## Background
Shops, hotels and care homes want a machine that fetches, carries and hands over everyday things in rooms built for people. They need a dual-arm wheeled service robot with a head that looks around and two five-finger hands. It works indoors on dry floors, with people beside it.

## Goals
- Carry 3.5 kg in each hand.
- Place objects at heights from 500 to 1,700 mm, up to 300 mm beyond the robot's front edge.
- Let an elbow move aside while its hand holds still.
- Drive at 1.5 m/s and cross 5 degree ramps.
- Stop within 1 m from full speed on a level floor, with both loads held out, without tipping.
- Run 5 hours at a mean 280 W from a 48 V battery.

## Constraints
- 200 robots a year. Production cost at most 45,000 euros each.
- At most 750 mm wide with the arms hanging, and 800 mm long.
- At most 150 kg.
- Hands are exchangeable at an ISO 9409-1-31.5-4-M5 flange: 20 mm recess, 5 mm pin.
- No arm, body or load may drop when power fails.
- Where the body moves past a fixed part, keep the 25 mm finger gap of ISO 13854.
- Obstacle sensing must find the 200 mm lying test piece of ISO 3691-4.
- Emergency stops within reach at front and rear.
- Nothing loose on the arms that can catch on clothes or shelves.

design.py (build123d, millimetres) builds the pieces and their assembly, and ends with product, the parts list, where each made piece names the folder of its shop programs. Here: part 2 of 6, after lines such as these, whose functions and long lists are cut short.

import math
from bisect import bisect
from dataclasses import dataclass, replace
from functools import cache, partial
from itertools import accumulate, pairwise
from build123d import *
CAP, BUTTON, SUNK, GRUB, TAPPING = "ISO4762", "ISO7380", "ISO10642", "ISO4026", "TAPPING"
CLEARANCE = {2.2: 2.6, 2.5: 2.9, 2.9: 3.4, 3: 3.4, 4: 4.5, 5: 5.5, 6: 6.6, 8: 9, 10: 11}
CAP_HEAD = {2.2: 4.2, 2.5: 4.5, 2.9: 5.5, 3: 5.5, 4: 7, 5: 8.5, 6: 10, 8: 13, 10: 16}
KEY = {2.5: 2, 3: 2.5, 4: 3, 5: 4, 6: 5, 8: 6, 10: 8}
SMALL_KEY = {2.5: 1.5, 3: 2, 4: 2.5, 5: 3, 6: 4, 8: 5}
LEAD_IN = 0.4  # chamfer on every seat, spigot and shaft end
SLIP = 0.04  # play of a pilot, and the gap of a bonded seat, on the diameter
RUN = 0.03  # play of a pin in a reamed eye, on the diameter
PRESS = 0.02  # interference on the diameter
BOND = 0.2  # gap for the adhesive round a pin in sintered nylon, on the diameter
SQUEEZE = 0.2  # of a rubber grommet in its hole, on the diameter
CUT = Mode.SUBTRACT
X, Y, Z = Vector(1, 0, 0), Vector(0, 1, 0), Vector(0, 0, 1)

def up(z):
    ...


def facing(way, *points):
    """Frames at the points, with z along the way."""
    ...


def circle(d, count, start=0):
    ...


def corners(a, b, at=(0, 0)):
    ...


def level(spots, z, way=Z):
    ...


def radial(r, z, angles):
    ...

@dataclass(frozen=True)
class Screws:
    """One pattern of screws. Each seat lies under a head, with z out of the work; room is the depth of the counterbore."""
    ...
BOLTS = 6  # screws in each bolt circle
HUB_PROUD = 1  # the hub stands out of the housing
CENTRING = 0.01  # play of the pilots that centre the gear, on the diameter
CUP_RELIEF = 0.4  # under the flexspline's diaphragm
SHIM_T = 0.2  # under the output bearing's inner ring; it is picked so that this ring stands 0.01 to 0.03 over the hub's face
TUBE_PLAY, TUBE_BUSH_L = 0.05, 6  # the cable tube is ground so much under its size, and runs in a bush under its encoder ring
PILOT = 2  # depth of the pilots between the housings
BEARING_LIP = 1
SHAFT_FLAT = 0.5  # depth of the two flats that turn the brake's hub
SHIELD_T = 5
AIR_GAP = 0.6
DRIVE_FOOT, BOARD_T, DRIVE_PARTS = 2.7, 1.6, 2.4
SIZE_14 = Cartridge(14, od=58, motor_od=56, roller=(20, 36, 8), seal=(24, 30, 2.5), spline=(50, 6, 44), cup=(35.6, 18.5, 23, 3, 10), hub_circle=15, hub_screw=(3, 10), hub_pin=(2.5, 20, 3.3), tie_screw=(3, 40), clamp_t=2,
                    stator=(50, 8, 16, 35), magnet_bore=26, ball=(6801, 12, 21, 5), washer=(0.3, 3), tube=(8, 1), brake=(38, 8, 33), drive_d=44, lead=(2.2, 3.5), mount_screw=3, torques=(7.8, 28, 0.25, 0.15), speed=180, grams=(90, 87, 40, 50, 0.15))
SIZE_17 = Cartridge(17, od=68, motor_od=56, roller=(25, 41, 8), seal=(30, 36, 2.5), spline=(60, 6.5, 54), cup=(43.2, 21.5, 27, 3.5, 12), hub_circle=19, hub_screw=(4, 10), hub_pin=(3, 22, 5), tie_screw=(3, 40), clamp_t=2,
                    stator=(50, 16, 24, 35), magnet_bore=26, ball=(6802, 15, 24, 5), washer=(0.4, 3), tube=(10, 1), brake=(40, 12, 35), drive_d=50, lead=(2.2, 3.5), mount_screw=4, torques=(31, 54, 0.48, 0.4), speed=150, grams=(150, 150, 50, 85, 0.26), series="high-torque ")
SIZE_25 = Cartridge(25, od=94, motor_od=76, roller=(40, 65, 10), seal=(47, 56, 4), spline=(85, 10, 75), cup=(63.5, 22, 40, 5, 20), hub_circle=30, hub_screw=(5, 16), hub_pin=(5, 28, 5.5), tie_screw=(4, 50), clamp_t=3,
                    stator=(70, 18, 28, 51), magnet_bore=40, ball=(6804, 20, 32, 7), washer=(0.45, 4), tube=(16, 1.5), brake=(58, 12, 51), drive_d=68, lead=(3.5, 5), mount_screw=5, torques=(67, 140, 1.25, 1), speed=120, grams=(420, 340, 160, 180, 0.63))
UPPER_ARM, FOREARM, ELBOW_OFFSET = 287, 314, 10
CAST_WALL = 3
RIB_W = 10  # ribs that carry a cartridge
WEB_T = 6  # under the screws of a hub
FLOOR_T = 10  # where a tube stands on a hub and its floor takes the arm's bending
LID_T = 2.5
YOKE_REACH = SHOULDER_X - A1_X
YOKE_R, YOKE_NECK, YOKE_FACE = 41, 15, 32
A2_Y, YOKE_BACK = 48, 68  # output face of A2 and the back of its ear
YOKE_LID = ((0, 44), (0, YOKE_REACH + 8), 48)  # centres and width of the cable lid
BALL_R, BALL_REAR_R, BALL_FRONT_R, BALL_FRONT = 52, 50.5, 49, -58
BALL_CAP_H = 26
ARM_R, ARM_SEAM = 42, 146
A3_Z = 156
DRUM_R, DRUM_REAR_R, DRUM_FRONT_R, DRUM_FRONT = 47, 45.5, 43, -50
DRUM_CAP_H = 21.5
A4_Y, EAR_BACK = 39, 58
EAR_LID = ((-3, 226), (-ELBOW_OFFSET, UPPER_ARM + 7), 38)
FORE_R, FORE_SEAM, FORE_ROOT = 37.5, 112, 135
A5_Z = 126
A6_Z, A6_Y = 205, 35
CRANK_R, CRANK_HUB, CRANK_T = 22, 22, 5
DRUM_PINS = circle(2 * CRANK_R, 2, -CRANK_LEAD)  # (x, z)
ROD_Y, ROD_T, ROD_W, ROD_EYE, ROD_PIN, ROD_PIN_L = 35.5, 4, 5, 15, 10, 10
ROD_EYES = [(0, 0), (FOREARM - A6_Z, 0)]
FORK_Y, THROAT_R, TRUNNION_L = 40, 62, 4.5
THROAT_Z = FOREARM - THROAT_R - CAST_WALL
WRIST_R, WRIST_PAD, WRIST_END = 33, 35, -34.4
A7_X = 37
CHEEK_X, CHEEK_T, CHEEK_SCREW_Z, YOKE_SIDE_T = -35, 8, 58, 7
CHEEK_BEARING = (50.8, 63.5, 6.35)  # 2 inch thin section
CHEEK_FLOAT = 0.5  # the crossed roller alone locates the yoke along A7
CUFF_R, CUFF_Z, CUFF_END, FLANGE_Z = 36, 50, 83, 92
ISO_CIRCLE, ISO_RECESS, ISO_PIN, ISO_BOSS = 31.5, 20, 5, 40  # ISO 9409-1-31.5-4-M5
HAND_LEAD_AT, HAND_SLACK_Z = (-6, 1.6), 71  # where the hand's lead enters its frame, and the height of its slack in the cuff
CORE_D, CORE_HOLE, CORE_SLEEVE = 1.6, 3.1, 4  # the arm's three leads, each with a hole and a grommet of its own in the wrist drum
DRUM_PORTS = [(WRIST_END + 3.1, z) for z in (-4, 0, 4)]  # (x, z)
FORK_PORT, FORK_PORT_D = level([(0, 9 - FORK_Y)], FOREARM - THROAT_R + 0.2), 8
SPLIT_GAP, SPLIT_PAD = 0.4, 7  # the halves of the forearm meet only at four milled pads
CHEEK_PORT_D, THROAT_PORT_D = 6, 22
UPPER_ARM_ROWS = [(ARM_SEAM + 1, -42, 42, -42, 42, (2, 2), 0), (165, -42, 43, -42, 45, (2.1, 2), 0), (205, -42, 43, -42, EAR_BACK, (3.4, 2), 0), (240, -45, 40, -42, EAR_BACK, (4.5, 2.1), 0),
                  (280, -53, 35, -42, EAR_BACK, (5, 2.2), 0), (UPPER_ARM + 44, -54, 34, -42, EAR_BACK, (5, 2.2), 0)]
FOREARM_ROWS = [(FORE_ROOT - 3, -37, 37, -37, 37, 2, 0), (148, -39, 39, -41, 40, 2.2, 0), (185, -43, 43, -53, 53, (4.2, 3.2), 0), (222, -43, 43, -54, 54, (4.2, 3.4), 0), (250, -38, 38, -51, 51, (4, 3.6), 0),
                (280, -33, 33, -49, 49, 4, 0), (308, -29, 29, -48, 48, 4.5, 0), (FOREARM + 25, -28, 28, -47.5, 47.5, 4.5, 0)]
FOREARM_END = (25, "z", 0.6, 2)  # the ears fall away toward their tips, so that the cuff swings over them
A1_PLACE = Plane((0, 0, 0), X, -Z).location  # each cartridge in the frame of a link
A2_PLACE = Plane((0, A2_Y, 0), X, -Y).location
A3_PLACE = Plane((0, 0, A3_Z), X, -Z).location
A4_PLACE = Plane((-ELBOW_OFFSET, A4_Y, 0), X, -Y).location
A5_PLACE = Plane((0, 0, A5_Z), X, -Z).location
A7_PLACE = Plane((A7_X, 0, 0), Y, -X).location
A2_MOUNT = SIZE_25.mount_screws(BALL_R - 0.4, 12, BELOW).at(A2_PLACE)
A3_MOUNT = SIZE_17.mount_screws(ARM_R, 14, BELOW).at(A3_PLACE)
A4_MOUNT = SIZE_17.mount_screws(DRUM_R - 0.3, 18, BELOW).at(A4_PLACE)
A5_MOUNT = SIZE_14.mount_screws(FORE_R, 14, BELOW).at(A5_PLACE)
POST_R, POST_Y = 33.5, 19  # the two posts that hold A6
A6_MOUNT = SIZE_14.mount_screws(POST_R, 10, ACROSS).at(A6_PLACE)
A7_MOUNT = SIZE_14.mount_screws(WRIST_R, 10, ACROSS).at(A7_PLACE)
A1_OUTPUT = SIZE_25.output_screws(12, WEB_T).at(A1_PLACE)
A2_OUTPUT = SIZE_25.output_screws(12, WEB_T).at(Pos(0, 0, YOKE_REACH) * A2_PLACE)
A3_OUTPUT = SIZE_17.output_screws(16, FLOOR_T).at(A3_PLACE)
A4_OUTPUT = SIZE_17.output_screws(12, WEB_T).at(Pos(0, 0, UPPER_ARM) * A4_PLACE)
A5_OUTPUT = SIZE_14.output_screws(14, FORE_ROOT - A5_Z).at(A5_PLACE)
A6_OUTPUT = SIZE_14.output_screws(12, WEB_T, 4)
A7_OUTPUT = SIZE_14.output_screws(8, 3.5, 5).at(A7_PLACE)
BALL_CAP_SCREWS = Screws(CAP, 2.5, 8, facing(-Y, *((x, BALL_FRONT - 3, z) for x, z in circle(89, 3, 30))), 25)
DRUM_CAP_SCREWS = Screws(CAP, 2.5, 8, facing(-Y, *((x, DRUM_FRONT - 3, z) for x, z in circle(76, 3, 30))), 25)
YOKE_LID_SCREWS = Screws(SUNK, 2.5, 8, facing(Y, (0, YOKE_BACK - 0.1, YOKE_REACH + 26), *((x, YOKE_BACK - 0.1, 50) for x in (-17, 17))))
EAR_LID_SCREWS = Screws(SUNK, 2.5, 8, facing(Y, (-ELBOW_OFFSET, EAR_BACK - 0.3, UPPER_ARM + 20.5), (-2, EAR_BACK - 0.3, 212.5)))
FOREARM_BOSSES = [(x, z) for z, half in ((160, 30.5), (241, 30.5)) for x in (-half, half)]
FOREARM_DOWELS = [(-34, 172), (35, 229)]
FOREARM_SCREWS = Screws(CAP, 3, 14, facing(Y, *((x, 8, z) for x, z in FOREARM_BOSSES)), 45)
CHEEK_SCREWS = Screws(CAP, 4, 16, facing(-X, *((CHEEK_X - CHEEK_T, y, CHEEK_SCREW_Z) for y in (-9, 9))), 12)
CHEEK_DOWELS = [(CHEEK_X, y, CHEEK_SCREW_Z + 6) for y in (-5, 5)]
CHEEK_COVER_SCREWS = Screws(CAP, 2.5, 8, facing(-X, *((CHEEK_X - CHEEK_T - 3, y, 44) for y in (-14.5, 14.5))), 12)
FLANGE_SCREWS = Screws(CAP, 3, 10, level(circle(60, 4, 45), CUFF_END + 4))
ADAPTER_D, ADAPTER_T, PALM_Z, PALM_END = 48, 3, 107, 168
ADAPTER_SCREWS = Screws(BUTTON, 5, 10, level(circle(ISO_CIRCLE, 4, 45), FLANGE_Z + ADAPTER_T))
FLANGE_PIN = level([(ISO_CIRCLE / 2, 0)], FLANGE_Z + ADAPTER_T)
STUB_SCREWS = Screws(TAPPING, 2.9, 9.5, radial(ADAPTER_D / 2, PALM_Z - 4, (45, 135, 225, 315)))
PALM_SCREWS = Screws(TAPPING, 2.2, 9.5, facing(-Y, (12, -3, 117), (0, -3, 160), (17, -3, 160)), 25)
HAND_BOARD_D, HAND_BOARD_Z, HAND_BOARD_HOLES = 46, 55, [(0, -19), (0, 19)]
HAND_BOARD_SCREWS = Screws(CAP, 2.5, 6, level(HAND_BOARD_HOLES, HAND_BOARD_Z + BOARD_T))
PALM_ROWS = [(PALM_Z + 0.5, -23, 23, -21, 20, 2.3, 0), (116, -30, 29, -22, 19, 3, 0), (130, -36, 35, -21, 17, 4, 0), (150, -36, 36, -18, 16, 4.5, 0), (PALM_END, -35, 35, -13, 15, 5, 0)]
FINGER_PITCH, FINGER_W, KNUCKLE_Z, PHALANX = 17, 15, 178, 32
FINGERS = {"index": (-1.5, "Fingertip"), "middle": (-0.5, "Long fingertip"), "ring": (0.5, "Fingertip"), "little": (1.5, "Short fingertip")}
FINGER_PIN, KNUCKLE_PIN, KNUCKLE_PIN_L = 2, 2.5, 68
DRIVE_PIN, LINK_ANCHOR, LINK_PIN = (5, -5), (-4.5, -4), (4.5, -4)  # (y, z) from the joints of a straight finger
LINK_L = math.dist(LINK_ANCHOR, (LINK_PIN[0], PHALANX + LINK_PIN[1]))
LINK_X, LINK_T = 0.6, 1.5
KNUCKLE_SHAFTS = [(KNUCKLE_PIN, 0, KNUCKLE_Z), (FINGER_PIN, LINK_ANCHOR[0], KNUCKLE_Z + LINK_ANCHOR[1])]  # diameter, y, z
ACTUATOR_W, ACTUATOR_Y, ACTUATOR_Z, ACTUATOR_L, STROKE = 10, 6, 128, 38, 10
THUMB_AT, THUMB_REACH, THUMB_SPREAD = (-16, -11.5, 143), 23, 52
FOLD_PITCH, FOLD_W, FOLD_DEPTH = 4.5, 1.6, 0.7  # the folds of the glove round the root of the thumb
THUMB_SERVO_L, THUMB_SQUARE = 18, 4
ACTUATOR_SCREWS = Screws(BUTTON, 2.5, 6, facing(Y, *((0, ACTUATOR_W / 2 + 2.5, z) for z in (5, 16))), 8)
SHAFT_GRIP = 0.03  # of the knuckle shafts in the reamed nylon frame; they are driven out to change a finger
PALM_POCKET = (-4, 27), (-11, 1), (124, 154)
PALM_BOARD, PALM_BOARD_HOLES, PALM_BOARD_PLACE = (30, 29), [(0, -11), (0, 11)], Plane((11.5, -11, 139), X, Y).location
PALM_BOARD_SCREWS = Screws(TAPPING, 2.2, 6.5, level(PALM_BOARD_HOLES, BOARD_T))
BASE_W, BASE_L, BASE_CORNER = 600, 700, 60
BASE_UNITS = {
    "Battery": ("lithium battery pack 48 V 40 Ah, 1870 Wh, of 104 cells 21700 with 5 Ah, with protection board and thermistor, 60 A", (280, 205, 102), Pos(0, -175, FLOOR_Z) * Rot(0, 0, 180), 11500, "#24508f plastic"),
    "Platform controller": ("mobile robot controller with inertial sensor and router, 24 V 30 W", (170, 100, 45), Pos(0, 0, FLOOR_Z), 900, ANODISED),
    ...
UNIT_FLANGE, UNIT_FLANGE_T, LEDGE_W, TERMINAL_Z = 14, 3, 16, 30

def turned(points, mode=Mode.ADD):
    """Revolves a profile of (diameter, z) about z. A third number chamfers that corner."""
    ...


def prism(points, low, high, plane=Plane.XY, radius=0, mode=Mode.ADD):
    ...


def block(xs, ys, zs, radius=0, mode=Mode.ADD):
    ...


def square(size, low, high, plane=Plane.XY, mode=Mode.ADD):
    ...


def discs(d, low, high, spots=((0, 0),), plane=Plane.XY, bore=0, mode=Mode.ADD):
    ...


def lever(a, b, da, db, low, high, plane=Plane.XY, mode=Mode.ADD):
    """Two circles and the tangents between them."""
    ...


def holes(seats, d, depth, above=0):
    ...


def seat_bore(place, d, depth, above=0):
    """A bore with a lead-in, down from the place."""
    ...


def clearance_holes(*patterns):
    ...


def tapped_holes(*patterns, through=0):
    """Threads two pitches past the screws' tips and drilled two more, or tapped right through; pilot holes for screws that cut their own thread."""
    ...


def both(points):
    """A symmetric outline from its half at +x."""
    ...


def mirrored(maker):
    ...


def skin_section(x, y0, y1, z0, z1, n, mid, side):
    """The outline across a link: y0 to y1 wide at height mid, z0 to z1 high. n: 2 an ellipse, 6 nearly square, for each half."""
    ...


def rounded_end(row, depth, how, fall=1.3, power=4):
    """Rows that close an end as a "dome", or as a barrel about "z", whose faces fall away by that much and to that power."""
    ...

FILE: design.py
def even(rows, count=22):
    """Rows at even steps, on curves that pass through the given ones and never overshoot them."""
    flat = [(*r[:5], *(r[5] if isinstance(r[5], tuple) else (r[5], r[5])), r[6]) for r in rows]
    steps = [math.hypot(b[0] - a[0], max(abs(v - u) for u, v in zip(a[1:5], b[1:5]))) for a, b in zip(flat, flat[1:])]
    rates = [[(v - u) / h for u, v in zip(a, b)] for a, b, h in zip(flat, flat[1:], steps)]
    slopes = [rates[0], *([2 * p * q / (p + q) if p * q > 0 else 0 for p, q in zip(a, b)] for a, b in zip(rates, rates[1:])), rates[-1]]
    out = []
    for i in range(count):
        s, k = i * sum(steps) / (count - 1), 0
        while k < len(steps) - 1 and s > steps[k]:
            s, k = s - steps[k], k + 1
        t, h = s / steps[k], steps[k]
        r = [(1 + 2 * t) * (1 - t) ** 2 * a + t * (1 - t) ** 2 * h * p + t * t * (3 - 2 * t) * b + t * t * (t - 1) * h * q for a, b, p, q in zip(flat[k], flat[k + 1], slopes[k], slopes[k + 1])]
        out.append((*r[:5], (r[5], r[6]), r[7]))
    return out


def skin(rows, wall=0, end=None, side=0, past=0):
    """A smooth solid along z, or with a wall the room inside it. side gives the back (1) or front (-1) half, which reaches past the parting by past."""
    rows = [(r[0], r[1] + wall, r[2] - wall, r[3] + wall, r[4] - wall, r[5], r[6] - side * past) for r in rows]
    rows = rows[:-1] + rounded_end(rows[-1], *end) if end else rows
    return Solid.make_loft([Plane.ZX * skin_section(*r, side) for r in even(rows)])


# ------------------------------------------------------------------ standard parts


def make_screw(kind, d, length):
    tip = [(0, -length), (d, -length, 0.12 * d)]
    top = {CAP: d, BUTTON: 0.55 * d, TAPPING: 0.8 * d}.get(kind, 0)
    with BuildPart() as screw:
        if kind == CAP:
            turned([*tip, (d, 0), (CAP_HEAD[d], 0), (CAP_HEAD[d], top), (0, top)])
        elif kind == BUTTON:
            turned([*tip, (d, 0), (1.9 * d, 0), (1.75 * d, 0.22 * d), (0.9 * d, top), (0, top)])
        elif kind == SUNK:
            turned([*tip, (d, -0.62 * d), (2.24 * d, 0), (0, 0)])
        elif kind == GRUB:
            turned([*tip, (d, 0), (0, 0)])
        else:
            turned([(0, -length), (0.2 * d, -length), (d, 0.8 * d - length), (d, 0), (CAP_HEAD[d], 0), (CAP_HEAD[d], 0.48 * d), (1.25 * d, top), (0, top)])
        with BuildSketch(Plane.XY.offset(top)):
            if kind == TAPPING:
                Rectangle(d, 0.2 * d)
                Rectangle(0.2 * d, d)
            else:
                RegularPolygon((KEY[d] if kind == CAP else d / 2 if kind == GRUB else SMALL_KEY[d]) / 2, 6, major_radius=False)
        extrude(amount=-0.45 * d, mode=CUT)
    return screw.part


def make_ring(bore, od, width):
    """A washer, bush, seal or tube."""
    with BuildPart() as ring:
        discs(od, 0, width, bore=bore)
    return ring.part


def make_inner_ring(bore, od, width):
    land, ball = bore + 0.32 * (od - bore), 0.07 * (od - bore)
    with BuildPart() as ring:
        turned([(bore, 0), (land, 0), (land, width / 2 - ball), (land - 2 * ball, width / 2), (land, width / 2 + ball), (land, width), (bore, width)])
    return ring.part


def make_outer_ring(bore, od, width):
    land, ball = bore + 0.32 * (od - bore) + 0.1, 0.07 * (od - bore)
    with BuildPart() as ring:  # with its shields; the row of balls is one ridge
        turned([(od, 0), (land, 0), (land, width / 2 - ball), (land - 2 * ball, width / 2), (land, width / 2 + ball), (land, width), (od, width)])
    return ring.part


def make_lock_nut(d, flats, height):
    with BuildPart() as nut:
        prism(circle(flats / math.cos(math.pi / 6), 6), 0, height)
        turned([(0, height), (flats - 0.8, height), (flats - 0.8, height + 0.3 * d, 0.9), (0, height + 0.3 * d)])
        discs(d, 0, 2 * height, mode=CUT)
    return nut.part


def make_grommet(d, length):
    wall = 1 if d < 10 else 1.25
    with BuildPart() as grommet:
        turned([(d - 2 * wall, wall), (d + 2 * wall, wall), (d + 2 * wall, 0), (d + SQUEEZE, 0), (d + SQUEEZE, -length, LEAD_IN), (d - 2 * wall, -length)])
    return grommet.part


def make_pin(d, length, edge=0):
    with BuildPart() as pin:
        turned([(0, 0), (d, 0, edge or 0.1 * d), (d, length, edge or 0.1 * d), (0, length)])
    return pin.part


# ------------------------------------------------------------------ pieces of a joint cartridge


def make_bearing_housing(c):
    end, od = c.clamp_z - PILOT - 0.2, c.od - SLIP  # it stops short of the gear housing, so that the screws clamp the outer ring
    with BuildPart() as housing:
        turned([(c.seal[1], HUB_PROUD, LEAD_IN), (od - 0.2, HUB_PROUD, LEAD_IN), (od - 0.2, end), (c.roller[1], end, LEAD_IN), (c.roller[1], c.roller_z), (c.seal[1], c.roller_z)])
        clearance_holes(c.tie_screws)
    return housing.part


def make_gear_housing(c):
    start, lip, od, room = c.clamp_z - PILOT, c.cup_z - 0.7, c.od - SLIP, math.ceil(c.cup[0] + 2)
    with BuildPart() as housing:
        turned([(c.roller[1], start, LEAD_IN), (od, start), (od, c.step_z, 0.3), (c.spline[0], c.step_z, LEAD_IN), (c.spline[0], c.spline_z), (room, c.spline_z), (room, lip),
                (c.seal[1] + 1, lip), (c.seal[1] + 1, c.clamp_z), (c.roller[1], c.clamp_z)])
        clearance_holes(c.tie_screws)
        holes(radial(c.od / 2, c.mount_z, range(0, 360, 60)), c.mount_screw, (c.od - room) / 2 + 1)  # tapped through
    return housing.part


def make_output_hub(c):
    """Its two pilots centre the link and the flexspline."""
    bore, pilot, top, face, shoulder = c.tube[0], c.cup[4] - CENTRING, c.cup_z + PILOT, c.clamp_z, c.roller_z - SHIM_T  # the face keeps the clamp ring and the flexspline's boss flat
    with BuildPart() as hub:
        turned([(bore, -PILOT), (pilot, -PILOT, 0.3), (pilot, 0), (c.seal[0], 0, LEAD_IN), (c.seal[0], shoulder, 0.3), (c.roller[0], shoulder), (c.roller[0], face, 0.3), (pilot, face),
                (pilot, top, 0.3), (bore, top, 0.3)])
        tapped_holes(c.cup_screws, through=c.clamp_z)  # the link's screws take the other ends
        discs(c.hub_pin[0] - PRESS / 2, 0, face, c.pin_spots, mode=CUT)
    return hub.part


def make_clamp_ring(c):
    """Only the flexspline's boss lies on it; the diaphragm is free."""
    bore, boss, step = c.cup[4] + 0.1, c.cup[2] - 1, c.clamp_t - CUP_RELIEF
    with BuildPart() as ring:
        turned([(bore, 0), (c.seal[0], 0), (c.seal[0], step), (boss, step), (boss, c.clamp_t), (bore, c.clamp_t)])
        discs(CLEARANCE[c.hub_screw[0]] - 0.2, 0, c.clamp_t, circle(c.hub_circle, BOLTS), mode=CUT)
        discs(c.hub_pin[0] + 0.2, 0, c.clamp_t, c.pin_spots, mode=CUT)
    return ring.part


def make_cable_tube(c):
    return make_ring(c.tube[0] - 2 * c.tube[1], c.tube[0] - TUBE_PLAY, round(c.board_z + 1))


def make_motor_housing(c):
    pilot, seat, race, flange = c.spline[0] - CENTRING, c.stator[0] + SLIP, c.ball[2] - PRESS, c.room_z if c.spline[0] > c.motor_od else c.step_z + 0.2
    rim = [(pilot, flange + 2), (c.motor_od, flange + 4)] if pilot > c.motor_od else [(pilot, flange), (c.motor_od, flange)]
    with BuildPart() as housing:
        turned([(c.ball[2] - 3, c.wall_z), (pilot, c.wall_z, LEAD_IN), *rim, (c.motor_od, c.brake_z), (c.shield_d, c.brake_z, LEAD_IN), (c.shield_d, c.shield_z), (seat, c.shield_z),
                (seat, c.stack_z), (c.stator[0] - 2, c.stack_z), (c.stator[0] - 2, c.room_z), (race, c.room_z, LEAD_IN), (race, c.wall_z + BEARING_LIP), (c.ball[2] - 3, c.wall_z + BEARING_LIP)])
        tapped_holes(c.tie_screws, through=0.5 if pilot < c.motor_od else 0)
        clearance_holes(c.shield_screws)
    return housing.part


def make_rotor_shaft(c):
    bore, nose, tail, seat, collar = c.tube[0] + 1, c.end_d + 2 * PRESS, c.end_d - SLIP, c.ball[1], c.ball[1] + 2.5
    start, stop, magnet = c.spline_z, c.tail_z, c.stack_z + c.stator[1] + 0.5
    with BuildPart() as shaft:
        turned([(bore, start), (nose, start, 0.3), (nose, c.wall_z - 0.3), (seat, c.wall_z - 0.3), (seat, c.room_z), (collar, c.room_z), (collar, c.stack_z - 2), (c.magnet_bore + 2, c.stack_z - 2),
                (c.magnet_bore + 2, c.stack_z - 0.5), (c.magnet_bore - SLIP, c.stack_z - 0.5), (c.magnet_bore - SLIP, magnet, LEAD_IN), (collar, magnet), (collar, c.rear_z),
                (seat + PRESS / 2, c.rear_z), (seat + PRESS / 2, c.brake_z + 0.5), (tail, c.brake_z + 0.5), (tail, stop, 0.3), (bore, stop)])
        for side in (-1, 1):
            block((-tail, tail), (side * (tail / 2 - SHAFT_FLAT), side * tail), (c.brake_z + 0.5, stop), mode=CUT)
    return shaft.part


def make_end_shield(c):
    od, lip = c.shield_d - SLIP, c.brake_z - BEARING_LIP
    with BuildPart() as shield:
        turned([(c.ball[2], c.rear_z, LEAD_IN), (c.ball[2] + 5, c.rear_z), (c.ball[2] + 5, c.shield_z), (od, c.shield_z, 0.2), (od, c.brake_z), (c.ball[2] - 4, c.brake_z), (c.ball[2] - 4, lip), (c.ball[2], lip)])
        tapped_holes(c.shield_screws)
        tapped_holes(c.drive_screws, through=3)
        holes(c.lead_hole, c.lead[1], SHIELD_T)
    return shield.part


def make_roller_outer_ring(c):
    bore, od, w = c.roller
    pitch, roller = (bore + od) / 2 + 0.2, w / 4
    with BuildPart() as ring:
        turned([(pitch, 0), (od, 0), (od, w), (pitch, w), (pitch, w / 2 + roller), (pitch + 2 * roller, w / 2), (pitch, w / 2 - roller)])
    return ring.part


def make_roller_inner_ring(c):
    bore, od, w = c.roller
    pitch, roller = (bore + od) / 2, w / 4
    with BuildPart() as ring:  # the row of rollers is one ridge
        turned([(bore, 0), (pitch, 0), (pitch, w / 2 - roller), (pitch + 2 * roller, w / 2), (pitch, w / 2 + roller), (pitch, w), (bore, w)])
    return ring.part


def make_circular_spline(c):
    with BuildPart() as ring:
        discs(c.spline[0], c.spline_z, c.wall_z, bore=c.cup[0] + 0.1)
        clearance_holes(c.tie_screws)
    return ring.part


def make_flexspline(c):
    d, boss, low, top = c.cup[0] - 0.2, c.cup[2], c.cup_z, c.wall_z - 0.3
    with BuildPart() as cup:
        turned([(c.cup[4], low), (d, low, 1.2), (d, top), (d - 1.2, top), (d - 1.2, low + 0.6, 0.9), (boss, low + 0.6), (boss, low + c.cup[3]), (c.cup[4], low + c.cup[3])])
        clearance_holes(c.cup_screws)
        discs(c.hub_pin[0] + PRESS, low, low + c.cup[3], c.pin_spots, mode=CUT)
    return cup.part


def make_wave_generator(c):
    d, top = c.cup[0] - 1.6, c.wall_z - 0.3
    with BuildPart() as plug:
        discs(d, c.spline_z, top, bore=c.end_d)
        discs(0.92 * d, c.spline_z, c.spline_z + 1.5, bore=0.8 * d, mode=CUT)  # between the races of its thin bearing
    return plug.part


def make_stator(c):
    od, stack, length, bore = c.stator
    over = (length - stack) / 2
    with BuildPart() as stator:
        discs(od, 0, stack, bore=bore)
        turned([(bore + 2.6, -over, 1), (od - 3.2, -over, 1), (od - 3.2, stack + over, 1), (bore + 2.6, stack + over, 1)])  # potted windings
    return stator.part


def make_magnet_ring(c):
    return make_ring(c.magnet_bore, c.stator[3] - 2 * AIR_GAP, c.stator[1] + 1)


def make_brake_body(c):
    with BuildPart() as body:
        discs(c.brake[0], c.brake_z, c.brake_z + c.brake[1], bore=c.end_d + 5)
        discs(c.brake[2] - 4.4, c.brake_z + 1, c.brake_z + 2.9, mode=CUT)  # between the plate and the armature
        clearance_holes(c.drive_screws)
    return body.part


def make_brake_disc(c):
    with BuildPart() as disc:
        discs(c.end_d + 4, c.brake_z + 0.5, c.encoder_z, bore=c.end_d)
        discs(c.brake[2] - 5, c.brake_z + 1.2, c.brake_z + 2.7, bore=c.end_d)
        for side in (-1, 1):
            block((-4, 4), (side * (c.end_d / 2 - SHAFT_FLAT), side * (c.end_d / 2 + 0.5)), (c.brake_z + 0.5, c.encoder_z))
    return disc.part


def make_servo_drive(c):
    top = c.board_z + BOARD_T
    with BuildPart() as drive:
        discs(c.drive_d, c.board_z, top, bore=c.tube[0] + 9)
        discs(4.6, c.board_z - DRIVE_FOOT, c.board_z, circle(c.brake[2], 3, 90))
        with Locations((0, 0, top + DRIVE_PARTS / 2)):
            with PolarLocations(c.socket_r, 2):  # keyed sockets: in and onward
                Box(5, 9, DRIVE_PARTS)
            with PolarLocations(c.socket_r, 3, 45, 337.5):  # bridge, controller and bus chips
                Box(5, 5, DRIVE_PARTS)
        discs(7, c.board_z, top, circle(c.drive_d, 2), mode=CUT)  # notches for leads
        block((-2, 2), (-c.brake[2] / 2 + 4, -c.brake[2] / 2 + 7), (c.board_z - 0.4, c.board_z))  # reader over the rotor's ring
        clearance_holes(c.drive_screws)
    return drive.part


# ------------------------------------------------------------------ arm links: investment castings, machined at their seats


def stepped_tube(rib_r, *steps):
    """The room in a ribbed tube along z that widens at each (radius, z)."""
    with BuildPart() as room:
        for r, z in steps:
            add(ribbed(r, rib_r, z, 220, Plane.XY))
    return room.part


def ribbed(r, rib_r, low, high, plane, ribs=BOLTS, start=0):
    """The room in a tube whose ribs stand in to rib_r."""
    with BuildPart() as room:
        with BuildSketch(plane.offset(low)):
            Circle(r)
            with PolarLocations(r, ribs, start):
                Rectangle(r, RIB_W, mode=CUT)
            Circle(rib_r)
        extrude(amount=high - low)
    return room.part


def barrel(x, r, rear, front):
    """A crowned drum about y; rear and front are (radius, y)."""
    with BuildSketch(Plane((x, 0, 0))) as half:
        with BuildLine():
            Spline(rear, (r, 0), front, tangents=[(2 * (r - rear[0]), -rear[1]), (0, -1), (2 * (front[0] - r), front[1])])
            Polyline(front, (0, front[1]), (0, rear[1]), rear)
        make_face()
    revolve(half.sketch.rotate(Axis((x, 0, 0), Y), 90), Axis((x, 0, 0), Y))


def neck(root_r, r, swell, end):
    """A tube along z that swells from its root to r."""
    with BuildSketch(Plane.YZ) as half:
        with BuildLine():
            Bezier((root_r, 0), (root_r, swell / 3), (r, swell / 2), (r, swell * 0.7), (r, swell), (r, (swell + end) / 2), (r, end))
            Polyline((r, end), (0, end), (0, 0), (root_r, 0))
        make_face()
    revolve(half.sketch, Axis.Z)


def crotch(link):
    """The edges where a link's drum and tube meet."""
    a, b = link.faces().filter_by(GeomType.REVOLUTION).sort_by(SortBy.AREA)[-2:]
    return [e for e in a.edges() if e in b.edges()]


def amid(screws):
    return Location((screws.seats[0].position + screws.seats[BOLTS // 2].position) / 2, screws.seats[0].orientation)


def hub_seat(c, place, depth):
    """Where a link lies on the hub of the cartridge at that place: the H7 recess for its pilot, and the holes for its dowels."""
    holes([place], c.cup[4], PILOT + 0.2)
    holes([place * Pos(spot) for spot in c.pin_spots], c.hub_pin[0] + RUN, depth)


def hub_holes(c, place, screws):
    """The seat and the screw holes over a cartridge's hub, and the cable's hole amid them."""
    grip = (amid(screws).position - place.position).length
    hub_seat(c, place, grip)
    clearance_holes(screws)
    holes([place], c.tube[0] - 1, grip)


def across(spot):
    """A spot (x, z) on Plane.ZX."""
    return spot[1], spot[0]


@cache
def shoulder_yoke_skin(stock=0):
    with BuildPart() as yoke:
        with BuildSketch(Plane.YZ.offset(-YOKE_R + 3)) as side:
            Polygon((0, YOKE_NECK), (YOKE_BACK, YOKE_NECK), (YOKE_BACK, YOKE_REACH), (A2_Y + 1, YOKE_REACH), (A2_Y + 1, YOKE_FACE - 1), (0, YOKE_FACE - 1), align=None)
            fillet(side.vertices().sort_by_distance((YOKE_BACK, YOKE_NECK))[0], 14)
            fillet(side.vertices().sort_by_distance((A2_Y, YOKE_FACE))[0], 5)
        extrude(amount=2 * YOKE_R - 6)
        discs(2 * YOKE_R - 6, A2_Y + 1, YOKE_BACK, [(YOKE_REACH, 0)], Plane.ZX)
        back = [e for e in yoke.edges() if e.bounding_box().size.X < 1 and (e.center().Y > YOKE_BACK - 6 or e.center().Z < YOKE_NECK + 1)]
        fillet(back + [e for e in yoke.edges().filter_by(GeomType.CIRCLE) if e.center().Y > YOKE_BACK - 1], 7)
        turned([(0, 1), (2 * YOKE_R, 1, 1), (2 * YOKE_R, YOKE_FACE, 2.5), (0, YOKE_FACE)])
        discs(SIZE_25.seal[0], -stock, 2)
        discs(SIZE_25.seal[0], A2_Y - stock, A2_Y + 2, [(YOKE_REACH, 0)], Plane.ZX)
    return yoke.part


@cache
def shoulder_yoke_rooms():
    a, b, width = YOKE_LID
    with BuildPart() as well:  # round the screws of A1
        discs(2 * YOKE_R - 14, WEB_T, 200)
    with BuildPart() as way:  # the cable's way up the web and along the ear
        lever(across(a), across(b), width, width, YOKE_BACK - LID_T, 120, Plane.ZX)
        discs(42, A2_Y + WEB_T, 120, [(YOKE_REACH, 0)], Plane.ZX)
        block((-11, 11), (A2_Y + WEB_T, 120), (YOKE_NECK + 5, YOKE_REACH))
        block((-11, 11), (20, 120), (YOKE_NECK + 5, YOKE_FACE - 4))
    return well.part, way.part


def make_shoulder_yoke():
    with BuildPart() as yoke:
        add(shoulder_yoke_skin())
        add(shoulder_yoke_rooms(), mode=CUT)
        hub_holes(SIZE_25, A1_PLACE, A1_OUTPUT)
        hub_holes(SIZE_25, up(YOKE_REACH) * A2_PLACE, A2_OUTPUT)
        tapped_holes(YOKE_LID_SCREWS)
    return yoke.part


def make_yoke_lid():
    a, b, width = YOKE_LID
    with BuildPart() as lid:
        lever(across(a), across(b), width - 0.8, width - 0.8, YOKE_BACK - LID_T, YOKE_BACK, Plane.ZX)
        block((-10.6, 10.6), (YOKE_BACK - LID_T, YOKE_BACK), (YOKE_NECK + 5.4, YOKE_REACH))
        clearance_holes(YOKE_LID_SCREWS)
    return lid.part


@cache
def shoulder_housing_skin():
    with BuildPart() as housing:
        barrel(0, BALL_R, (BALL_REAR_R, A2_Y - 0.5), (BALL_FRONT_R, BALL_FRONT))
        neck(ARM_R - 5, ARM_R, 100, ARM_SEAM)
        fillet(crotch(housing), 10)
    return housing.part


@cache
def shoulder_housing_rooms():
    with BuildPart() as drum:
        discs(SIZE_25.od - 4, -16, 120, plane=Plane.ZX)
    return drum.part, ribbed(BALL_FRONT_R - CAST_WALL, 41, 16, 120, Plane.XZ, 3, 30), stepped_tube(SIZE_17.od / 2 - 1.5, (ARM_R - 5.5, 0), (ARM_R - 3.8, 62))


def make_shoulder_housing():
    with BuildPart() as housing:
        add(shoulder_housing_skin())
        add(shoulder_housing_rooms(), mode=CUT)
        seat_bore(*facing(Y, (0, A2_Y - 0.5, 0)), SIZE_25.od, SIZE_25.step_z - 0.5)
        seat_bore(Pos(0, 0, ARM_SEAM), SIZE_17.od, SIZE_17.step_z - A3_Z + ARM_SEAM)
        clearance_holes(A2_MOUNT, A3_MOUNT)
        tapped_holes(BALL_CAP_SCREWS)
    return housing.part


def joint_cap(r, y, height, screws):
    """A domed cap on the front of a drum."""
    with BuildPart() as cap:
        for wall, mode in ((0, Mode.ADD), (2, CUT)):
            with BuildSketch() as half:
                with BuildLine():
                    Polyline((0, y - height + wall), (0, y), (r - wall, y), (r - wall - 2, y - height + wall + 6))
                    TangentArc((0, y - height + wall), (r - wall - 2, y - height + wall + 6), tangent=(1, 0))
                make_face()
                fillet(half.vertices().sort_by_distance((r, y - height))[0], 9 - wall)
            revolve(axis=Axis.Y, mode=mode)
        for seat in screws.seats:
            spot = Vector(seat.position.Z, seat.position.X)
            lever(spot * 0.97, spot, 8, 7.5, y - 3, y, Plane.ZX)
        clearance_holes(screws)
    return cap.part


def make_shoulder_cap():
    return joint_cap(BALL_FRONT_R, BALL_FRONT, BALL_CAP_H, BALL_CAP_SCREWS)


def make_elbow_cap():
    return joint_cap(DRUM_FRONT_R, DRUM_FRONT, DRUM_CAP_H, DRUM_CAP_SCREWS)


@cache
def upper_arm_skin():
    return skin(UPPER_ARM_ROWS, end=(44, "z"))


@cache
def upper_arm_rooms(stock=0):
    (a, b, width), elbow = EAR_LID, (UPPER_ARM, -ELBOW_OFFSET)
    with BuildPart() as tube:
        discs(2 * ARM_R - 8, A3_Z + FLOOR_T, 400)
    with BuildPart() as root:  # over the nose of A3
        discs(2 * ARM_R - 8, 100, A3_Z + 1.5)
        discs(SIZE_17.seal[0], A3_Z - stock, A3_Z + 2, mode=CUT)
    with BuildPart() as way:
        lever(across(a), across(b), width, width, EAR_BACK - LID_T - 0.5, 120, Plane.ZX)
        lever((a[1] + 3, a[0]), elbow, 24, 31, A4_Y + WEB_T, 120, Plane.ZX)
        discs(14, 30, 120, [across(a)], Plane.ZX)
    with BuildPart() as swing:  # what the elbow housing sweeps, and a pocket in the ear
        discs(68, A4_Y, A4_Y + 10, [elbow], Plane.ZX, 49)
        lever(across(a), elbow, 34, 38, 0, 120, Plane.ZX, CUT)
        discs(2 * DRUM_R + 5, -120, A4_Y + 1, [elbow], Plane.ZX)
        prism([(186, -110), (280, 110), (400, 110), (400, -110)], -120, A4_Y + 1, Plane.ZX)
        discs(SIZE_17.seal[0], A4_Y - stock, A4_Y + 2, [elbow], Plane.ZX, mode=CUT)
    return tube.part, root.part, way.part, swing.part


@cache
def make_left_upper_arm():
    with BuildPart() as arm:
        add(upper_arm_skin())
        add(upper_arm_rooms(), mode=CUT)
        hub_holes(SIZE_17, A3_PLACE, A3_OUTPUT)
        hub_holes(SIZE_17, up(UPPER_ARM) * A4_PLACE, A4_OUTPUT)
        tapped_holes(EAR_LID_SCREWS)
    return arm.part


def make_right_upper_arm():
    return mirrored(make_left_upper_arm)


@cache
def make_left_ear_lid():
    a, b, width = EAR_LID
    with BuildPart() as lid:
        lever(across(a), across(b), width - 0.8, width - 0.8, EAR_BACK - LID_T - 0.5, EAR_BACK - 0.2, Plane.ZX)
        chamfer(lid.edges().group_by(Axis.Y)[-1], 0.8)
        clearance_holes(EAR_LID_SCREWS)
    return lid.part


def make_right_ear_lid():
    return mirrored(make_left_ear_lid)


@cache
def elbow_housing_skin():
    with BuildPart() as housing:
        barrel(-ELBOW_OFFSET, DRUM_R, (DRUM_REAR_R, A4_Y - 0.5), (DRUM_FRONT_R, DRUM_FRONT))
        neck(FORE_R - 6.5, FORE_R, 70, FORE_SEAM)
        fillet(crotch(housing), 2.5)
    return housing.part


@cache
def elbow_housing_rooms():
    axis = Plane((-ELBOW_OFFSET, 0, 0), X, -Y)
    rear, front = ribbed(DRUM_REAR_R - CAST_WALL, SIZE_17.od / 2 - 1.5, -120, 12, axis), ribbed(DRUM_FRONT_R - 2.5, 34.5, 12, 120, axis, 3, 30)
    return rear, front, stepped_tube(SIZE_14.od / 2 - 0.7, (FORE_R - 6, 11), (FORE_R - 3.5, 58))


@cache
def make_left_elbow_housing():
    with BuildPart() as housing:
        add(elbow_housing_skin())
        add(elbow_housing_rooms(), mode=CUT)
        seat_bore(*facing(Y, (-ELBOW_OFFSET, A4_Y - 0.5, 0)), SIZE_17.od, SIZE_17.step_z - 0.5)
        seat_bore(Pos(0, 0, FORE_SEAM), SIZE_14.od, SIZE_14.step_z - A5_Z + FORE_SEAM)
        clearance_holes(A4_MOUNT, A5_MOUNT)
        tapped_holes(DRUM_CAP_SCREWS.at(Pos(-ELBOW_OFFSET, 0, 0)))
    return housing.part


def make_right_elbow_housing():
    return mirrored(make_left_elbow_housing)


@cache
def wrist_swing():
    with BuildPart() as swing:
        discs(2 * THROAT_R, -FORK_Y, FORK_Y, [(FOREARM, 0)], Plane.ZX)
    return swing.part


@cache
def forearm_skin(side):
    with BuildPart() as half:
        add(skin(FOREARM_ROWS, end=FOREARM_END, side=side))
        if side < 0:
            discs(2 * FORE_R + 0.6, FORE_SEAM + 1, FORE_ROOT)
            with BuildPart():  # shuts the throat below the rod
                discs(2 * (FOREARM - THROAT_Z), -1, ROD_Y - 1.5, [(FOREARM, 0)], Plane.ZX)
                block((-26.6, 26.6), (-60, 60), (THROAT_Z - 1, FOREARM), mode=Mode.INTERSECT)
        else:
            block((-60, 60), (-60, 60), (100, FORE_ROOT + SPLIT_GAP), mode=CUT)
            block((-60, 60), (-1, SPLIT_GAP), (100, 400), mode=CUT)
        add(wrist_swing(), mode=CUT)
    return half.part


@cache
def forearm_room(side):
    with BuildPart() as room:
        add(skin(FOREARM_ROWS, CAST_WALL, side=side, past=2))
        block((-60, 60), (-60, 60), (FORE_ROOT - (side > 0), THROAT_Z + 7), mode=Mode.INTERSECT)
        discs(2 * (FOREARM - THROAT_Z), -60, 60, [(FOREARM, 0)], Plane.ZX, mode=CUT)
        for x, z in FOREARM_BOSSES + FOREARM_DOWELS:
            lever((z, x), (z, 1.6 * x), 8.8, 8.8, -60, 60, Plane.ZX, CUT)
    return room.part


@cache
def forearm_posts():
    with BuildPart() as posts:
        discs(2 * POST_R, -60, POST_Y, [(A6_Z, 0)], Plane.ZX, SIZE_14.od - 1.4)
        block((-60, 60), (-60, 60), (A6_Z - 21, A6_Z + 21), mode=Mode.INTERSECT)
        add(skin(FOREARM_ROWS, CAST_WALL / 2), mode=Mode.INTERSECT)
    return posts.part


@cache
def forearm_root(stock=0):
    with BuildPart() as root:  # over the nose of A5
        discs(2 * FORE_R - 6, 70, A5_Z + 1)
        discs(SIZE_14.seal[0], A5_Z - stock, A5_Z + 2, mode=CUT)
    return root.part


def forearm_pads(low, high):
    with BuildPart() as pads:
        discs(SPLIT_PAD, low, high, list(map(across, FOREARM_BOSSES)), Plane.ZX)
    return pads.part


def rod_slot():
    with BuildPart() as slot:
        block((-27, 27), (-1, FORK_Y), (THROAT_Z - 2, THROAT_Z + 20))
    return slot.part


def trunnion_seat(side):
    place = facing(-side * Y, (0, side * FORK_Y, FOREARM))[0]
    seat_bore(place, SIZE_14.ball[2], SIZE_14.ball[3])
    holes([place], SIZE_14.ball[2] - 3, SIZE_14.ball[3] + 0.5)


def make_forearm():
    with BuildPart() as forearm:
        add(forearm_skin(-1))
        add([forearm_room(-1), forearm_root()], mode=CUT)
        add(forearm_posts())
        holes(facing(Y, (0, A6_Y, A6_Z)), SIZE_14.od, SIZE_14.step_z)
        trunnion_seat(-1)
        holes([up(THROAT_Z + 10)], THROAT_PORT_D, 11)  # for the driver
        holes(FORK_PORT, FORK_PORT_D, 5)
        hub_holes(SIZE_14, A5_PLACE, A5_OUTPUT)
        clearance_holes(A6_MOUNT)
        tapped_holes(FOREARM_SCREWS)
        holes(facing(Y, *((x, 0, z) for x, z in FOREARM_DOWELS)), 3 - PRESS, 6)
    return forearm.part


def make_forearm_back():
    with BuildPart() as back:
        add(forearm_skin(1))
        add([forearm_room(1), rod_slot()], mode=CUT)
        add(forearm_pads(0, 2))
        trunnion_seat(1)
        clearance_holes(FOREARM_SCREWS)
        holes(facing(-Y, *((x, 0, z) for x, z in FOREARM_DOWELS)), 3 + PRESS, 6)
    return back.part


def make_wrist_crank():
    """In the frame of A6, with its two arms along y."""
    low, high, pins = A6_Y - FORK_Y - CRANK_T, A6_Y - FORK_Y, circle(2 * CRANK_R, 2, 90)
    with BuildPart() as crank:
        for pin in pins:
            lever((0, 0), pin, 25, ROD_EYE + 1, low, high)
        discs(CRANK_HUB, high, 0)
        hub_seat(SIZE_14, Location(), -low)
        clearance_holes(A6_OUTPUT)
        discs(ROD_PIN - PRESS, low, high, pins, mode=CUT)
    return crank.part


def make_wrist_rod():
    with BuildPart() as rod:
        lever(*ROD_EYES, ROD_W, ROD_W, 0, ROD_T)
        discs(ROD_EYE, 0, ROD_T, ROD_EYES)
        discs(ROD_PIN + RUN, 0, ROD_T, ROD_EYES, mode=CUT)
    return rod.part


@cache
def wrist_drum_skin(stock=0):
    with BuildPart() as drum:
        discs(2 * WRIST_R, WRIST_END, A7_X - HUB_PROUD, plane=Plane.YZ)
        discs(CHEEK_BEARING[0] + 3, CHEEK_X, WRIST_END, plane=Plane.YZ)
        discs(CHEEK_BEARING[0] - SLIP + 2 * stock, CHEEK_X - CHEEK_BEARING[2], CHEEK_X, plane=Plane.YZ)
        prism(both([(11.5, -CRANK_R - 7), (11.5, CRANK_R + 7)]), -WRIST_PAD, WRIST_PAD, Plane.ZX, 7)  # pads for the crank pins
        discs(SIZE_14.ball[1] + 2, -FORK_Y + 0.05, FORK_Y - 0.05, plane=Plane.ZX)
        discs(SIZE_14.ball[1] + 2 * stock, -FORK_Y - TRUNNION_L, FORK_Y + TRUNNION_L, plane=Plane.ZX)
    return drum.part


@cache
def wrist_drum_room():
    with BuildPart() as room:
        discs(SIZE_14.od - 1.2, WRIST_END + 2, 90, plane=Plane.YZ)
        discs(CHEEK_BEARING[0] - 3, -90, 0, plane=Plane.YZ)
    return room.part


def drum_seats(spots, side, y):
    return facing(side * Y, *((x, side * y, z) for x, z in spots))


def make_wrist_drum():
    with BuildPart() as drum:
        add(wrist_drum_skin())
        add(wrist_drum_room(), mode=CUT)
        seat_bore(*facing(X, (A7_X - HUB_PROUD, 0, 0)), SIZE_14.od, SIZE_14.step_z - HUB_PROUD)
        clearance_holes(A7_MOUNT)
        for side in (-1, 1):  # the crank pins go in at the back of either arm, the leads at its front
            holes(drum_seats(DRUM_PINS, side, WRIST_PAD), ROD_PIN - PRESS, 9)
            holes(drum_seats(DRUM_PORTS, side, WRIST_R), CORE_HOLE, 11)
    return drum.part


@cache
def hand_yoke_skin(stock=0):
    top = A7_X + YOKE_SIDE_T
    with BuildPart() as yoke:
        lever((0, 0), (0, CUFF_Z + 8), 2 * WRIST_R, 44, A7_X + 0.5, top, Plane.YZ)
        fillet(yoke.edges().group_by(Axis.X)[-1], 3)
        prism([(24, CUFF_Z + 1), (top - 3.5, CUFF_Z + 1), (top - 3.5, CUFF_Z + 17), (24, CUFF_END - 2)], -19, 19, Plane.XZ)
        turned([(0, CUFF_Z), (2 * CUFF_R, CUFF_Z, 1.5), (2 * CUFF_R, CUFF_END), (0, CUFF_END)])
        block((CHEEK_X - stock, -20), (-15, 15), (CUFF_Z + 1, CUFF_Z + 17))
        discs(SIZE_14.seal[0], A7_X - stock, A7_X + 1, plane=Plane.YZ)
    return yoke.part


@cache
def hand_yoke_room():
    with BuildPart() as room:
        add(ribbed(CUFF_R - 2.5, 26.5, CUFF_Z + CAST_WALL, 140, Plane.XY, 4, 45))
        block((-40, -24), (-15, 15), (CUFF_Z, CUFF_Z + 18), mode=CUT)
        block((-40, 6 - CUFF_R), (-7, 7), (CUFF_Z, 140), mode=CUT)  # stiffens the wall over the cheek's seat
        discs(7, CUFF_Z, HAND_BOARD_Z, HAND_BOARD_HOLES, mode=CUT)
    return room.part

def make_hand_yoke():
    with BuildPart() as yoke:
        add(hand_yoke_skin())
        add(hand_yoke_room(), mode=CUT)
        block((-50, CHEEK_X), (-30, 30), (CUFF_Z - 1, CUFF_Z + 19), mode=CUT)  # seat of the cheek
        hub_seat(SIZE_14, A7_PLACE, YOKE_SIDE_T)
        clearance_holes(A7_OUTPUT)
        holes(facing(-X, *CHEEK_DOWELS), 3 - PRESS, 6)
        tapped_holes(FLANGE_SCREWS)
        tapped_holes(CHEEK_SCREWS, HAND_BOARD_SCREWS, through=6)
        holes(facing(-X, (CHEEK_X, 0, CHEEK_SCREW_Z)), CHEEK_PORT_D, 14)  # cable
    return yoke.part


def make_yoke_cheek():
    with BuildPart() as cheek:
        lever((0, 0), (0, 50), 2 * WRIST_R + 2, 36, CHEEK_X - CHEEK_T, CHEEK_X, Plane.YZ)
        seat_bore(*facing(X, (CHEEK_X, 0, 0)), CHEEK_BEARING[1], CHEEK_BEARING[2] + CHEEK_FLOAT)
        holes(facing(X, (CHEEK_X, 0, 0)), CHEEK_BEARING[1] - 4, CHEEK_T)
        holes(facing(X, (CHEEK_X, 0, CHEEK_SCREW_Z)), CHEEK_PORT_D, CHEEK_T)
        holes(facing(X, *CHEEK_DOWELS), 3 + PRESS, CHEEK_T)
        clearance_holes(CHEEK_SCREWS)
        tapped_holes(CHEEK_COVER_SCREWS, through=4)
    return cheek.part


def make_cheek_cover():
    face = CHEEK_X - CHEEK_T
    with BuildPart() as cover:
        lever((0, 0), (0, 50), 2 * WRIST_R, 34, face - 10, face, Plane.YZ)
        fillet(cover.edges().group_by(Axis.X)[0], 6)
        lever((0, 0), (0, CHEEK_SCREW_Z), 52, 8, face - 8, face, Plane.YZ, CUT)
        clearance_holes(CHEEK_SCREWS, CHEEK_COVER_SCREWS)
    return cover.part


def make_tool_flange():
    with BuildPart() as flange:
        turned([(ISO_RECESS, CUFF_END - 1), (52, CUFF_END - 1, LEAD_IN), (52, CUFF_END), (2 * CUFF_R, CUFF_END), (2 * CUFF_R, CUFF_END + 4, 1), (ISO_BOSS, CUFF_END + 4),
                (ISO_BOSS, FLANGE_Z, LEAD_IN), (ISO_RECESS, FLANGE_Z, LEAD_IN)])
        clearance_holes(FLANGE_SCREWS)
        tapped_holes(ADAPTER_SCREWS, through=6)
        holes(FLANGE_PIN, ISO_PIN - PRESS, 15)
    return flange.part


# ------------------------------------------------------------------ hand


def make_hand_adapter():
    with BuildPart() as adapter:
        turned([(16, FLANGE_Z - 3), (ISO_RECESS - SLIP, FLANGE_Z - 3, LEAD_IN), (ISO_RECESS - SLIP, FLANGE_Z), (ADAPTER_D, FLANGE_Z), (ADAPTER_D, PALM_Z, LEAD_IN),
                (ADAPTER_D - 5, PALM_Z, LEAD_IN), (ADAPTER_D - 5, FLANGE_Z + ADAPTER_T), (16, FLANGE_Z + ADAPTER_T)])  # the hand's lead and its plug pass the bore
        clearance_holes(ADAPTER_SCREWS, STUB_SCREWS)
        holes(FLANGE_PIN, ISO_PIN + 0.1, ADAPTER_T)
    return adapter.part


def make_hand_board():
    with BuildPart() as board:
        discs(HAND_BOARD_D, 0, BOARD_T)
        discs(2.7, 0, BOARD_T, HAND_BOARD_HOLES, mode=CUT)
    return board.part


def make_palm_board():
    w, h = PALM_BOARD
    with BuildPart() as board:
        block((-w / 2, w / 2), (-h / 2, h / 2), (0, BOARD_T))
        discs(2.7, 0, BOARD_T, PALM_BOARD_HOLES, mode=CUT)
    return board.part


@cache
def make_left_hand_frame():
    with BuildPart() as frame:
        add(skin(PALM_ROWS, side=1))
        discs(ADAPTER_D - 5.4, FLANGE_Z + 7, PALM_Z + 0.2)
        block((-14, 14), (0.5, 13), (PALM_Z, PALM_Z + 3))
        prism([(-8.5, PALM_END + 0.4), (0.5, PALM_END + 0.4), (0.5, PALM_END - 2), (8.5, PALM_END - 2), (8.5, KNUCKLE_Z), (-8.5, KNUCKLE_Z)], -KNUCKLE_PIN_L / 2, KNUCKLE_PIN_L / 2, Plane.YZ)
        discs(17, -KNUCKLE_PIN_L / 2, KNUCKLE_PIN_L / 2, [(0, KNUCKLE_Z)], Plane.YZ)
        for k, _ in FINGERS.values():
            x, half = k * FINGER_PITCH, ACTUATOR_W / 2
            block((x - 5.4, x + 5.4), (-10, 12), (PALM_END + 0.2, KNUCKLE_Z + 10), mode=CUT)
            block((x - half - 0.2, x + half + 0.2), (-1, ACTUATOR_Y + half), (ACTUATOR_Z - 0.2, ACTUATOR_Z + ACTUATOR_L + 0.2), mode=CUT)
            block((x - 3, x + 3), (-1, ACTUATOR_Y + 4), (ACTUATOR_Z - 5, PALM_END + 1), mode=CUT)
            clearance_holes(ACTUATOR_SCREWS.at(Pos(x, ACTUATOR_Y, ACTUATOR_Z)))
        block((-27, 27), (-1, 8), (ACTUATOR_Z - 6.5, ACTUATOR_Z - 2), mode=CUT)  # leads
        discs(4, FLANGE_Z + 6, 110, [HAND_LEAD_AT], mode=CUT)
        block((-14, -4), (-1, 8), (109.5, ACTUATOR_Z - 3), mode=CUT)
        for d, *spot in KNUCKLE_SHAFTS:
            discs(d - SHAFT_GRIP, -40, 40, [tuple(spot)], Plane.YZ, mode=CUT)
            discs(d + 0.1, -5, 5, [tuple(spot)], Plane.YZ, mode=CUT)  # the reamer doesn't reach the middle lug
        tapped_holes(STUB_SCREWS, PALM_SCREWS)
    return frame.part


def make_right_hand_frame():
    return mirrored(make_left_hand_frame)


@cache
def make_left_palm():
    x, y, z = THUMB_AT
    with BuildPart() as palm:
        add(skin(PALM_ROWS, side=-1))
        with BuildPart(mode=CUT):
            for r in (31 + k * FOLD_PITCH for k in range(4)):
                discs(2 * (r + FOLD_W), -30, -10, [(z + 14, x - THUMB_REACH)], Plane.ZX, 2 * r)
            block((-50, 50), (-30, 0), (PALM_Z, z + 16), mode=Mode.INTERSECT)
            add(skin(PALM_ROWS, FOLD_DEPTH, side=-1), mode=CUT)
        block((-50, x + 8.5), (-30, 1), (z - 9.5, z + 9.5), mode=CUT)  # for the ball of the thumb
        block((x - 5.2, x + 5.2), (y - 5, 1), (z - 10.2 - THUMB_SERVO_L, z), mode=CUT)
        lever((x, y), (x, 2), 5.4, 5.4, z, z + 14, mode=CUT)
        block(*PALM_POCKET, mode=CUT)
        tapped_holes(PALM_BOARD_SCREWS.at(PALM_BOARD_PLACE))
        clearance_holes(PALM_SCREWS)
    return palm.part


def make_right_palm():
    return mirrored(make_left_palm)


def link_slot():
    with BuildPart() as slot:
        block((0.1, 2.7), (-10, 6.2), (0, PHALANX))
    return slot.part


def phalanx_casting():
    """The first link of a finger, about its knuckle."""
    half = FINGER_W / 2
    with BuildPart() as link:
        block((-half, half), (-6, 8), (9.5, PHALANX), 2.5)
        discs(12, -half, half, [(0, PHALANX)], Plane.YZ)
        lever((0, 0), DRIVE_PIN, 8, 5.4, -5, 5, Plane.YZ)
        prism([(-1.5, 0), (DRIVE_PIN[0] + 2.6, DRIVE_PIN[1]), (7.6, 11), (-1.5, 11)], -5, 5, Plane.YZ)
        block((-2.7, 2.7), (-10, 10), (-10, 10.5), mode=CUT)
        add(link_slot(), mode=CUT)
        block((-4.9, 4.9), (-10, 10), (PHALANX - 9, PHALANX + 10), mode=CUT)
    return link.part


def make_phalanx():
    with BuildPart() as link:
        add(phalanx_casting())
        discs(KNUCKLE_PIN + RUN, -FINGER_W, FINGER_W, plane=Plane.YZ, mode=CUT)
        discs(FINGER_PIN - PRESS, -FINGER_W, FINGER_W, [DRIVE_PIN, (0, PHALANX)], Plane.YZ, mode=CUT)
    return link.part


def make_finger_pad():
    with BuildPart() as pad:
        block((-5, 5), (-6, 6), (0, 2), 2)
    return pad.part


def make_fingertip(length):
    with BuildPart() as tip:
        add(skin([(9, -7.5, 7.5, -7.5, 7.5, 3.2, 0), (length - 14, -7.2, 7.2, -8.5, 5.5, 2.6, -1.5), (length, -6.5, 6.5, -9, 2.5, 2.3, -3)], end=(8, "dome")))
        lever((0, 0), LINK_PIN, 9, 5, -4.6, 4.6, Plane.YZ)
        prism([(-4.4, 0), (LINK_PIN[0] + 2.4, LINK_PIN[1]), (6, 11), (-4.4, 11)], -4.6, 4.6, Plane.YZ)
        block((LINK_X - 0.3, LINK_X + LINK_T + 0.3), (-10, 10), (-10, 4), mode=CUT)
        discs(FINGER_PIN + 0.2, -5, 5, plane=Plane.YZ, mode=CUT)
        discs(FINGER_PIN + BOND, -5, 5, [LINK_PIN], Plane.YZ, mode=CUT)
    return tip.part


def make_finger_link():
    eyes = [(0, 0), (LINK_L, 0)]
    with BuildPart() as link:
        lever(*eyes, 2.6, 2.6, 0, LINK_T)
        discs(5, 0, LINK_T, eyes)
        discs(FINGER_PIN + 0.2, 0, LINK_T, eyes, mode=CUT)
    return link.part


def make_finger_actuator_case():
    with BuildPart() as case:
        block((-ACTUATOR_W / 2, ACTUATOR_W / 2), (-ACTUATOR_W / 2, ACTUATOR_W / 2), (0, ACTUATOR_L), 1)
        discs(6.2, 22, 25 + STROKE, mode=CUT)
        discs(3.6, 30, ACTUATOR_L, mode=CUT)
        tapped_holes(ACTUATOR_SCREWS)
    return case.part


def make_finger_actuator_rod():
    """Drawn in; the slot in its head takes the finger's drive pin."""
    eye = KNUCKLE_Z + DRIVE_PIN[1] - ACTUATOR_Z
    with BuildPart() as rod:
        discs(6, 22, 25)
        discs(3.5, 25, eye - 3.4)
        block((-2.3, 0.2), (-3.4, 3.4), (eye - 4.2, eye + 2.3))
        lever((-1.1, eye), (1.2, eye), FINGER_PIN + 0.1, FINGER_PIN + 0.1, -3, 3, Plane.YZ, CUT)
    return rod.part


def make_swing_servo_case():
    with BuildPart() as case:
        block((-5, 5), (-5, 5), (-THUMB_SERVO_L, 0), 1)
        discs(6.1, -4, 0, mode=CUT)
    return case.part


def make_swing_servo_shaft():
    with BuildPart() as shaft:
        discs(6, -3.9, 0.7)
        square(THUMB_SQUARE, 0.7, 8)
    return shaft.part


def make_flex_servo_case():
    with BuildPart() as case:
        block((-5, THUMB_SERVO_L), (-5, 5), (-5, 5))
        discs(7.1, -5, 5, plane=Plane.ZX, mode=CUT)
    return case.part


def make_flex_servo_hub():
    with BuildPart() as hub:
        discs(7, -4.7, 4.7, plane=Plane.ZX)
        square(THUMB_SQUARE, -5, 5, Plane.ZX, CUT)
    return hub.part


def make_thumb_key():
    with BuildPart() as key:
        Box(THUMB_SQUARE, 22, THUMB_SQUARE)
    return key.part


def make_thumb_base():
    """The ball of the thumb, about its swing axis."""
    with BuildPart() as base:
        discs(15, -9, 9)
        block((-THUMB_REACH, 0), (-7.5, 7.5), (-9, 9))
        discs(18, -7.5, 7.5, [(0, -THUMB_REACH)], Plane.ZX)
        fillet([e for e in base.edges() if not (e.geom_type == GeomType.LINE and abs(e.tangent_at(0).X) < 0.5)], 1.5)
        discs(5, 9, 13.5)
        for x, y in corners(FOLD_PITCH, 17 - 2 * FOLD_DEPTH, (-6, 0)):
            block((x - FOLD_W / 2, x + FOLD_W / 2), (y - 1, y + 1), (-9, 9), mode=CUT)
        block((-40, THUMB_SERVO_L - THUMB_REACH), (-5.2, 5.2), (-5, 5.4), mode=CUT)
        square(THUMB_SQUARE + BOND, -9, -1, mode=CUT)
        discs(6.4, -8, 8, [(0, -THUMB_REACH)], Plane.ZX, mode=CUT)
        discs(2, -8, 8, [(0, -12)], Plane.ZX, mode=CUT)  # lead
    return base.part


def make_thumb():
    knuckle, bend, tip = 41, 42, 21
    with BuildPart() as thumb:
        lever((0, 0), (14, 0), 17, 21, -11, 11, Plane.ZX)
        fillet(thumb.edges().group_by(Axis.Y)[0] + thumb.edges().group_by(Axis.Y)[-1], 2)
        turned([(0, 13), (20, 13), (15, knuckle), (0, knuckle)])
        for z in (14 + k * FOLD_PITCH for k in range(5)):
            discs(21, z, z + FOLD_W, bore=20 - 5 * (z - 12) / (knuckle - 13) - 2 * FOLD_DEPTH, mode=CUT)
        with Locations((0, 0, knuckle)):
            Sphere(8.3)
        with BuildSketch(Plane(Pos(0, 0, knuckle) * Rot(0, bend, 0) * Rot(90, 0, 0))) as half:
            Rectangle(7.2, tip + 7, align=Align.MIN)
            fillet(half.vertices().sort_by_distance((7, tip + 7))[0], 6.5)
        revolve(axis=Axis((0, 0, knuckle), Z.rotate(Axis.Y, bend)))
        prism([(-12, -14), (10.5, -14), (10.5, 0), (17, 14), (-12, 14)], -7.8, 7.8, Plane.ZX, mode=CUT)
        square(THUMB_SQUARE + BOND, -12, 12, Plane.ZX, CUT)
    return thumb.part


# ------------------------------------------------------------------ base


def octagon(inset=0):
    w, l, corner = BASE_W / 2 - inset, BASE_L / 2 - inset, BASE_CORNER - inset * (2 - math.sqrt(2))
    return both([(w - corner, -l), (w, corner - l), (w, l - corner), (w - corner, l)])


def unit_screws(size):
    spots = corners(size[0] + UNIT_FLANGE, size[1] - 30) if size[1] > 110 else circle(size[0] + UNIT_FLANGE, 2)
    return Screws(CAP, 4, 8, level(spots, UNIT_FLANGE_T))


def mirror_image(screws):
    return replace(screws, seats=tuple(facing((-p.z_dir.X, p.z_dir.Y, p.z_dir.Z), (-p.origin.X, p.origin.Y, p.origin.Z))[0] for p in map(Plane, screws.seats)))


def both_sides(screws):
    return replace(screws, seats=screws.seats + mirror_image(screws).seats)


def bent(line, t, radius, low, high, plane=Plane.XY):
    """Sheet of thickness t along a centre line, with bends of that inside radius."""
    spots = [Vector(p) for p in line]
    ways = [(b - a).normalized() for a, b in zip(spots, spots[1:])]
    pairs = list(zip(ways[:1] + ways, ways + ways[-1:]))
    shifts = [Z.cross(a + b) * (t / 2 / (1 + a.dot(b))) for a, b in pairs]
    with BuildSketch(plane.offset(low)) as section:
        with BuildLine():
            Polyline(*(p + s for p, s in zip(spots, shifts)), *(p - s for p, s in zip(spots[::-1], shifts[::-1])), close=True)
        make_face()
        for p, s, (a, b) in list(zip(spots, shifts, pairs))[1:-1]:
            inward = s * math.copysign(1, a.cross(b).Z)
            fillet(section.vertices().sort_by_distance(p + inward)[0], radius)
            fillet(section.vertices().sort_by_distance(p - inward)[0], radius + t)
    extrude(section.sketch, high - low, dir=plane.z_dir)


def terminals(size):
    count = min((size[0] - 4) // 9, 8)
    return [((k - (count - 1) / 2) * (size[0] - 4) / count, LEDGE_W / 2 - 2 - size[1] / 2, min(size[2], TERMINAL_Z)) for k in range(count)]


def make_unit(size):
    """A cased electrical unit with two flanges and a row of keyed sockets on a ledge."""
    l, w, h = size
    with BuildPart() as unit:
        block((-l / 2, l / 2), (-w / 2, w / 2), (0, h), 3)
        block((-l / 2 - UNIT_FLANGE, l / 2 + UNIT_FLANGE), (4 - w / 2, w / 2 - 4), (0, UNIT_FLANGE_T))
        block((-l, l), (-w, LEDGE_W - w / 2), (min(h, TERMINAL_Z) - 10, h), mode=CUT)
        with Locations(*terminals(size)):
            Box(8, 9, 10, align=(Align.CENTER, Align.CENTER, Align.MAX))
        clearance_holes(unit_screws(size))
    return unit.part


def chassis_threads():
    units = [unit_screws(size).at(place) for _, size, place, _, _ in BASE_UNITS.values()]
    return [both_sides(spigot_screws()[0]), *units]
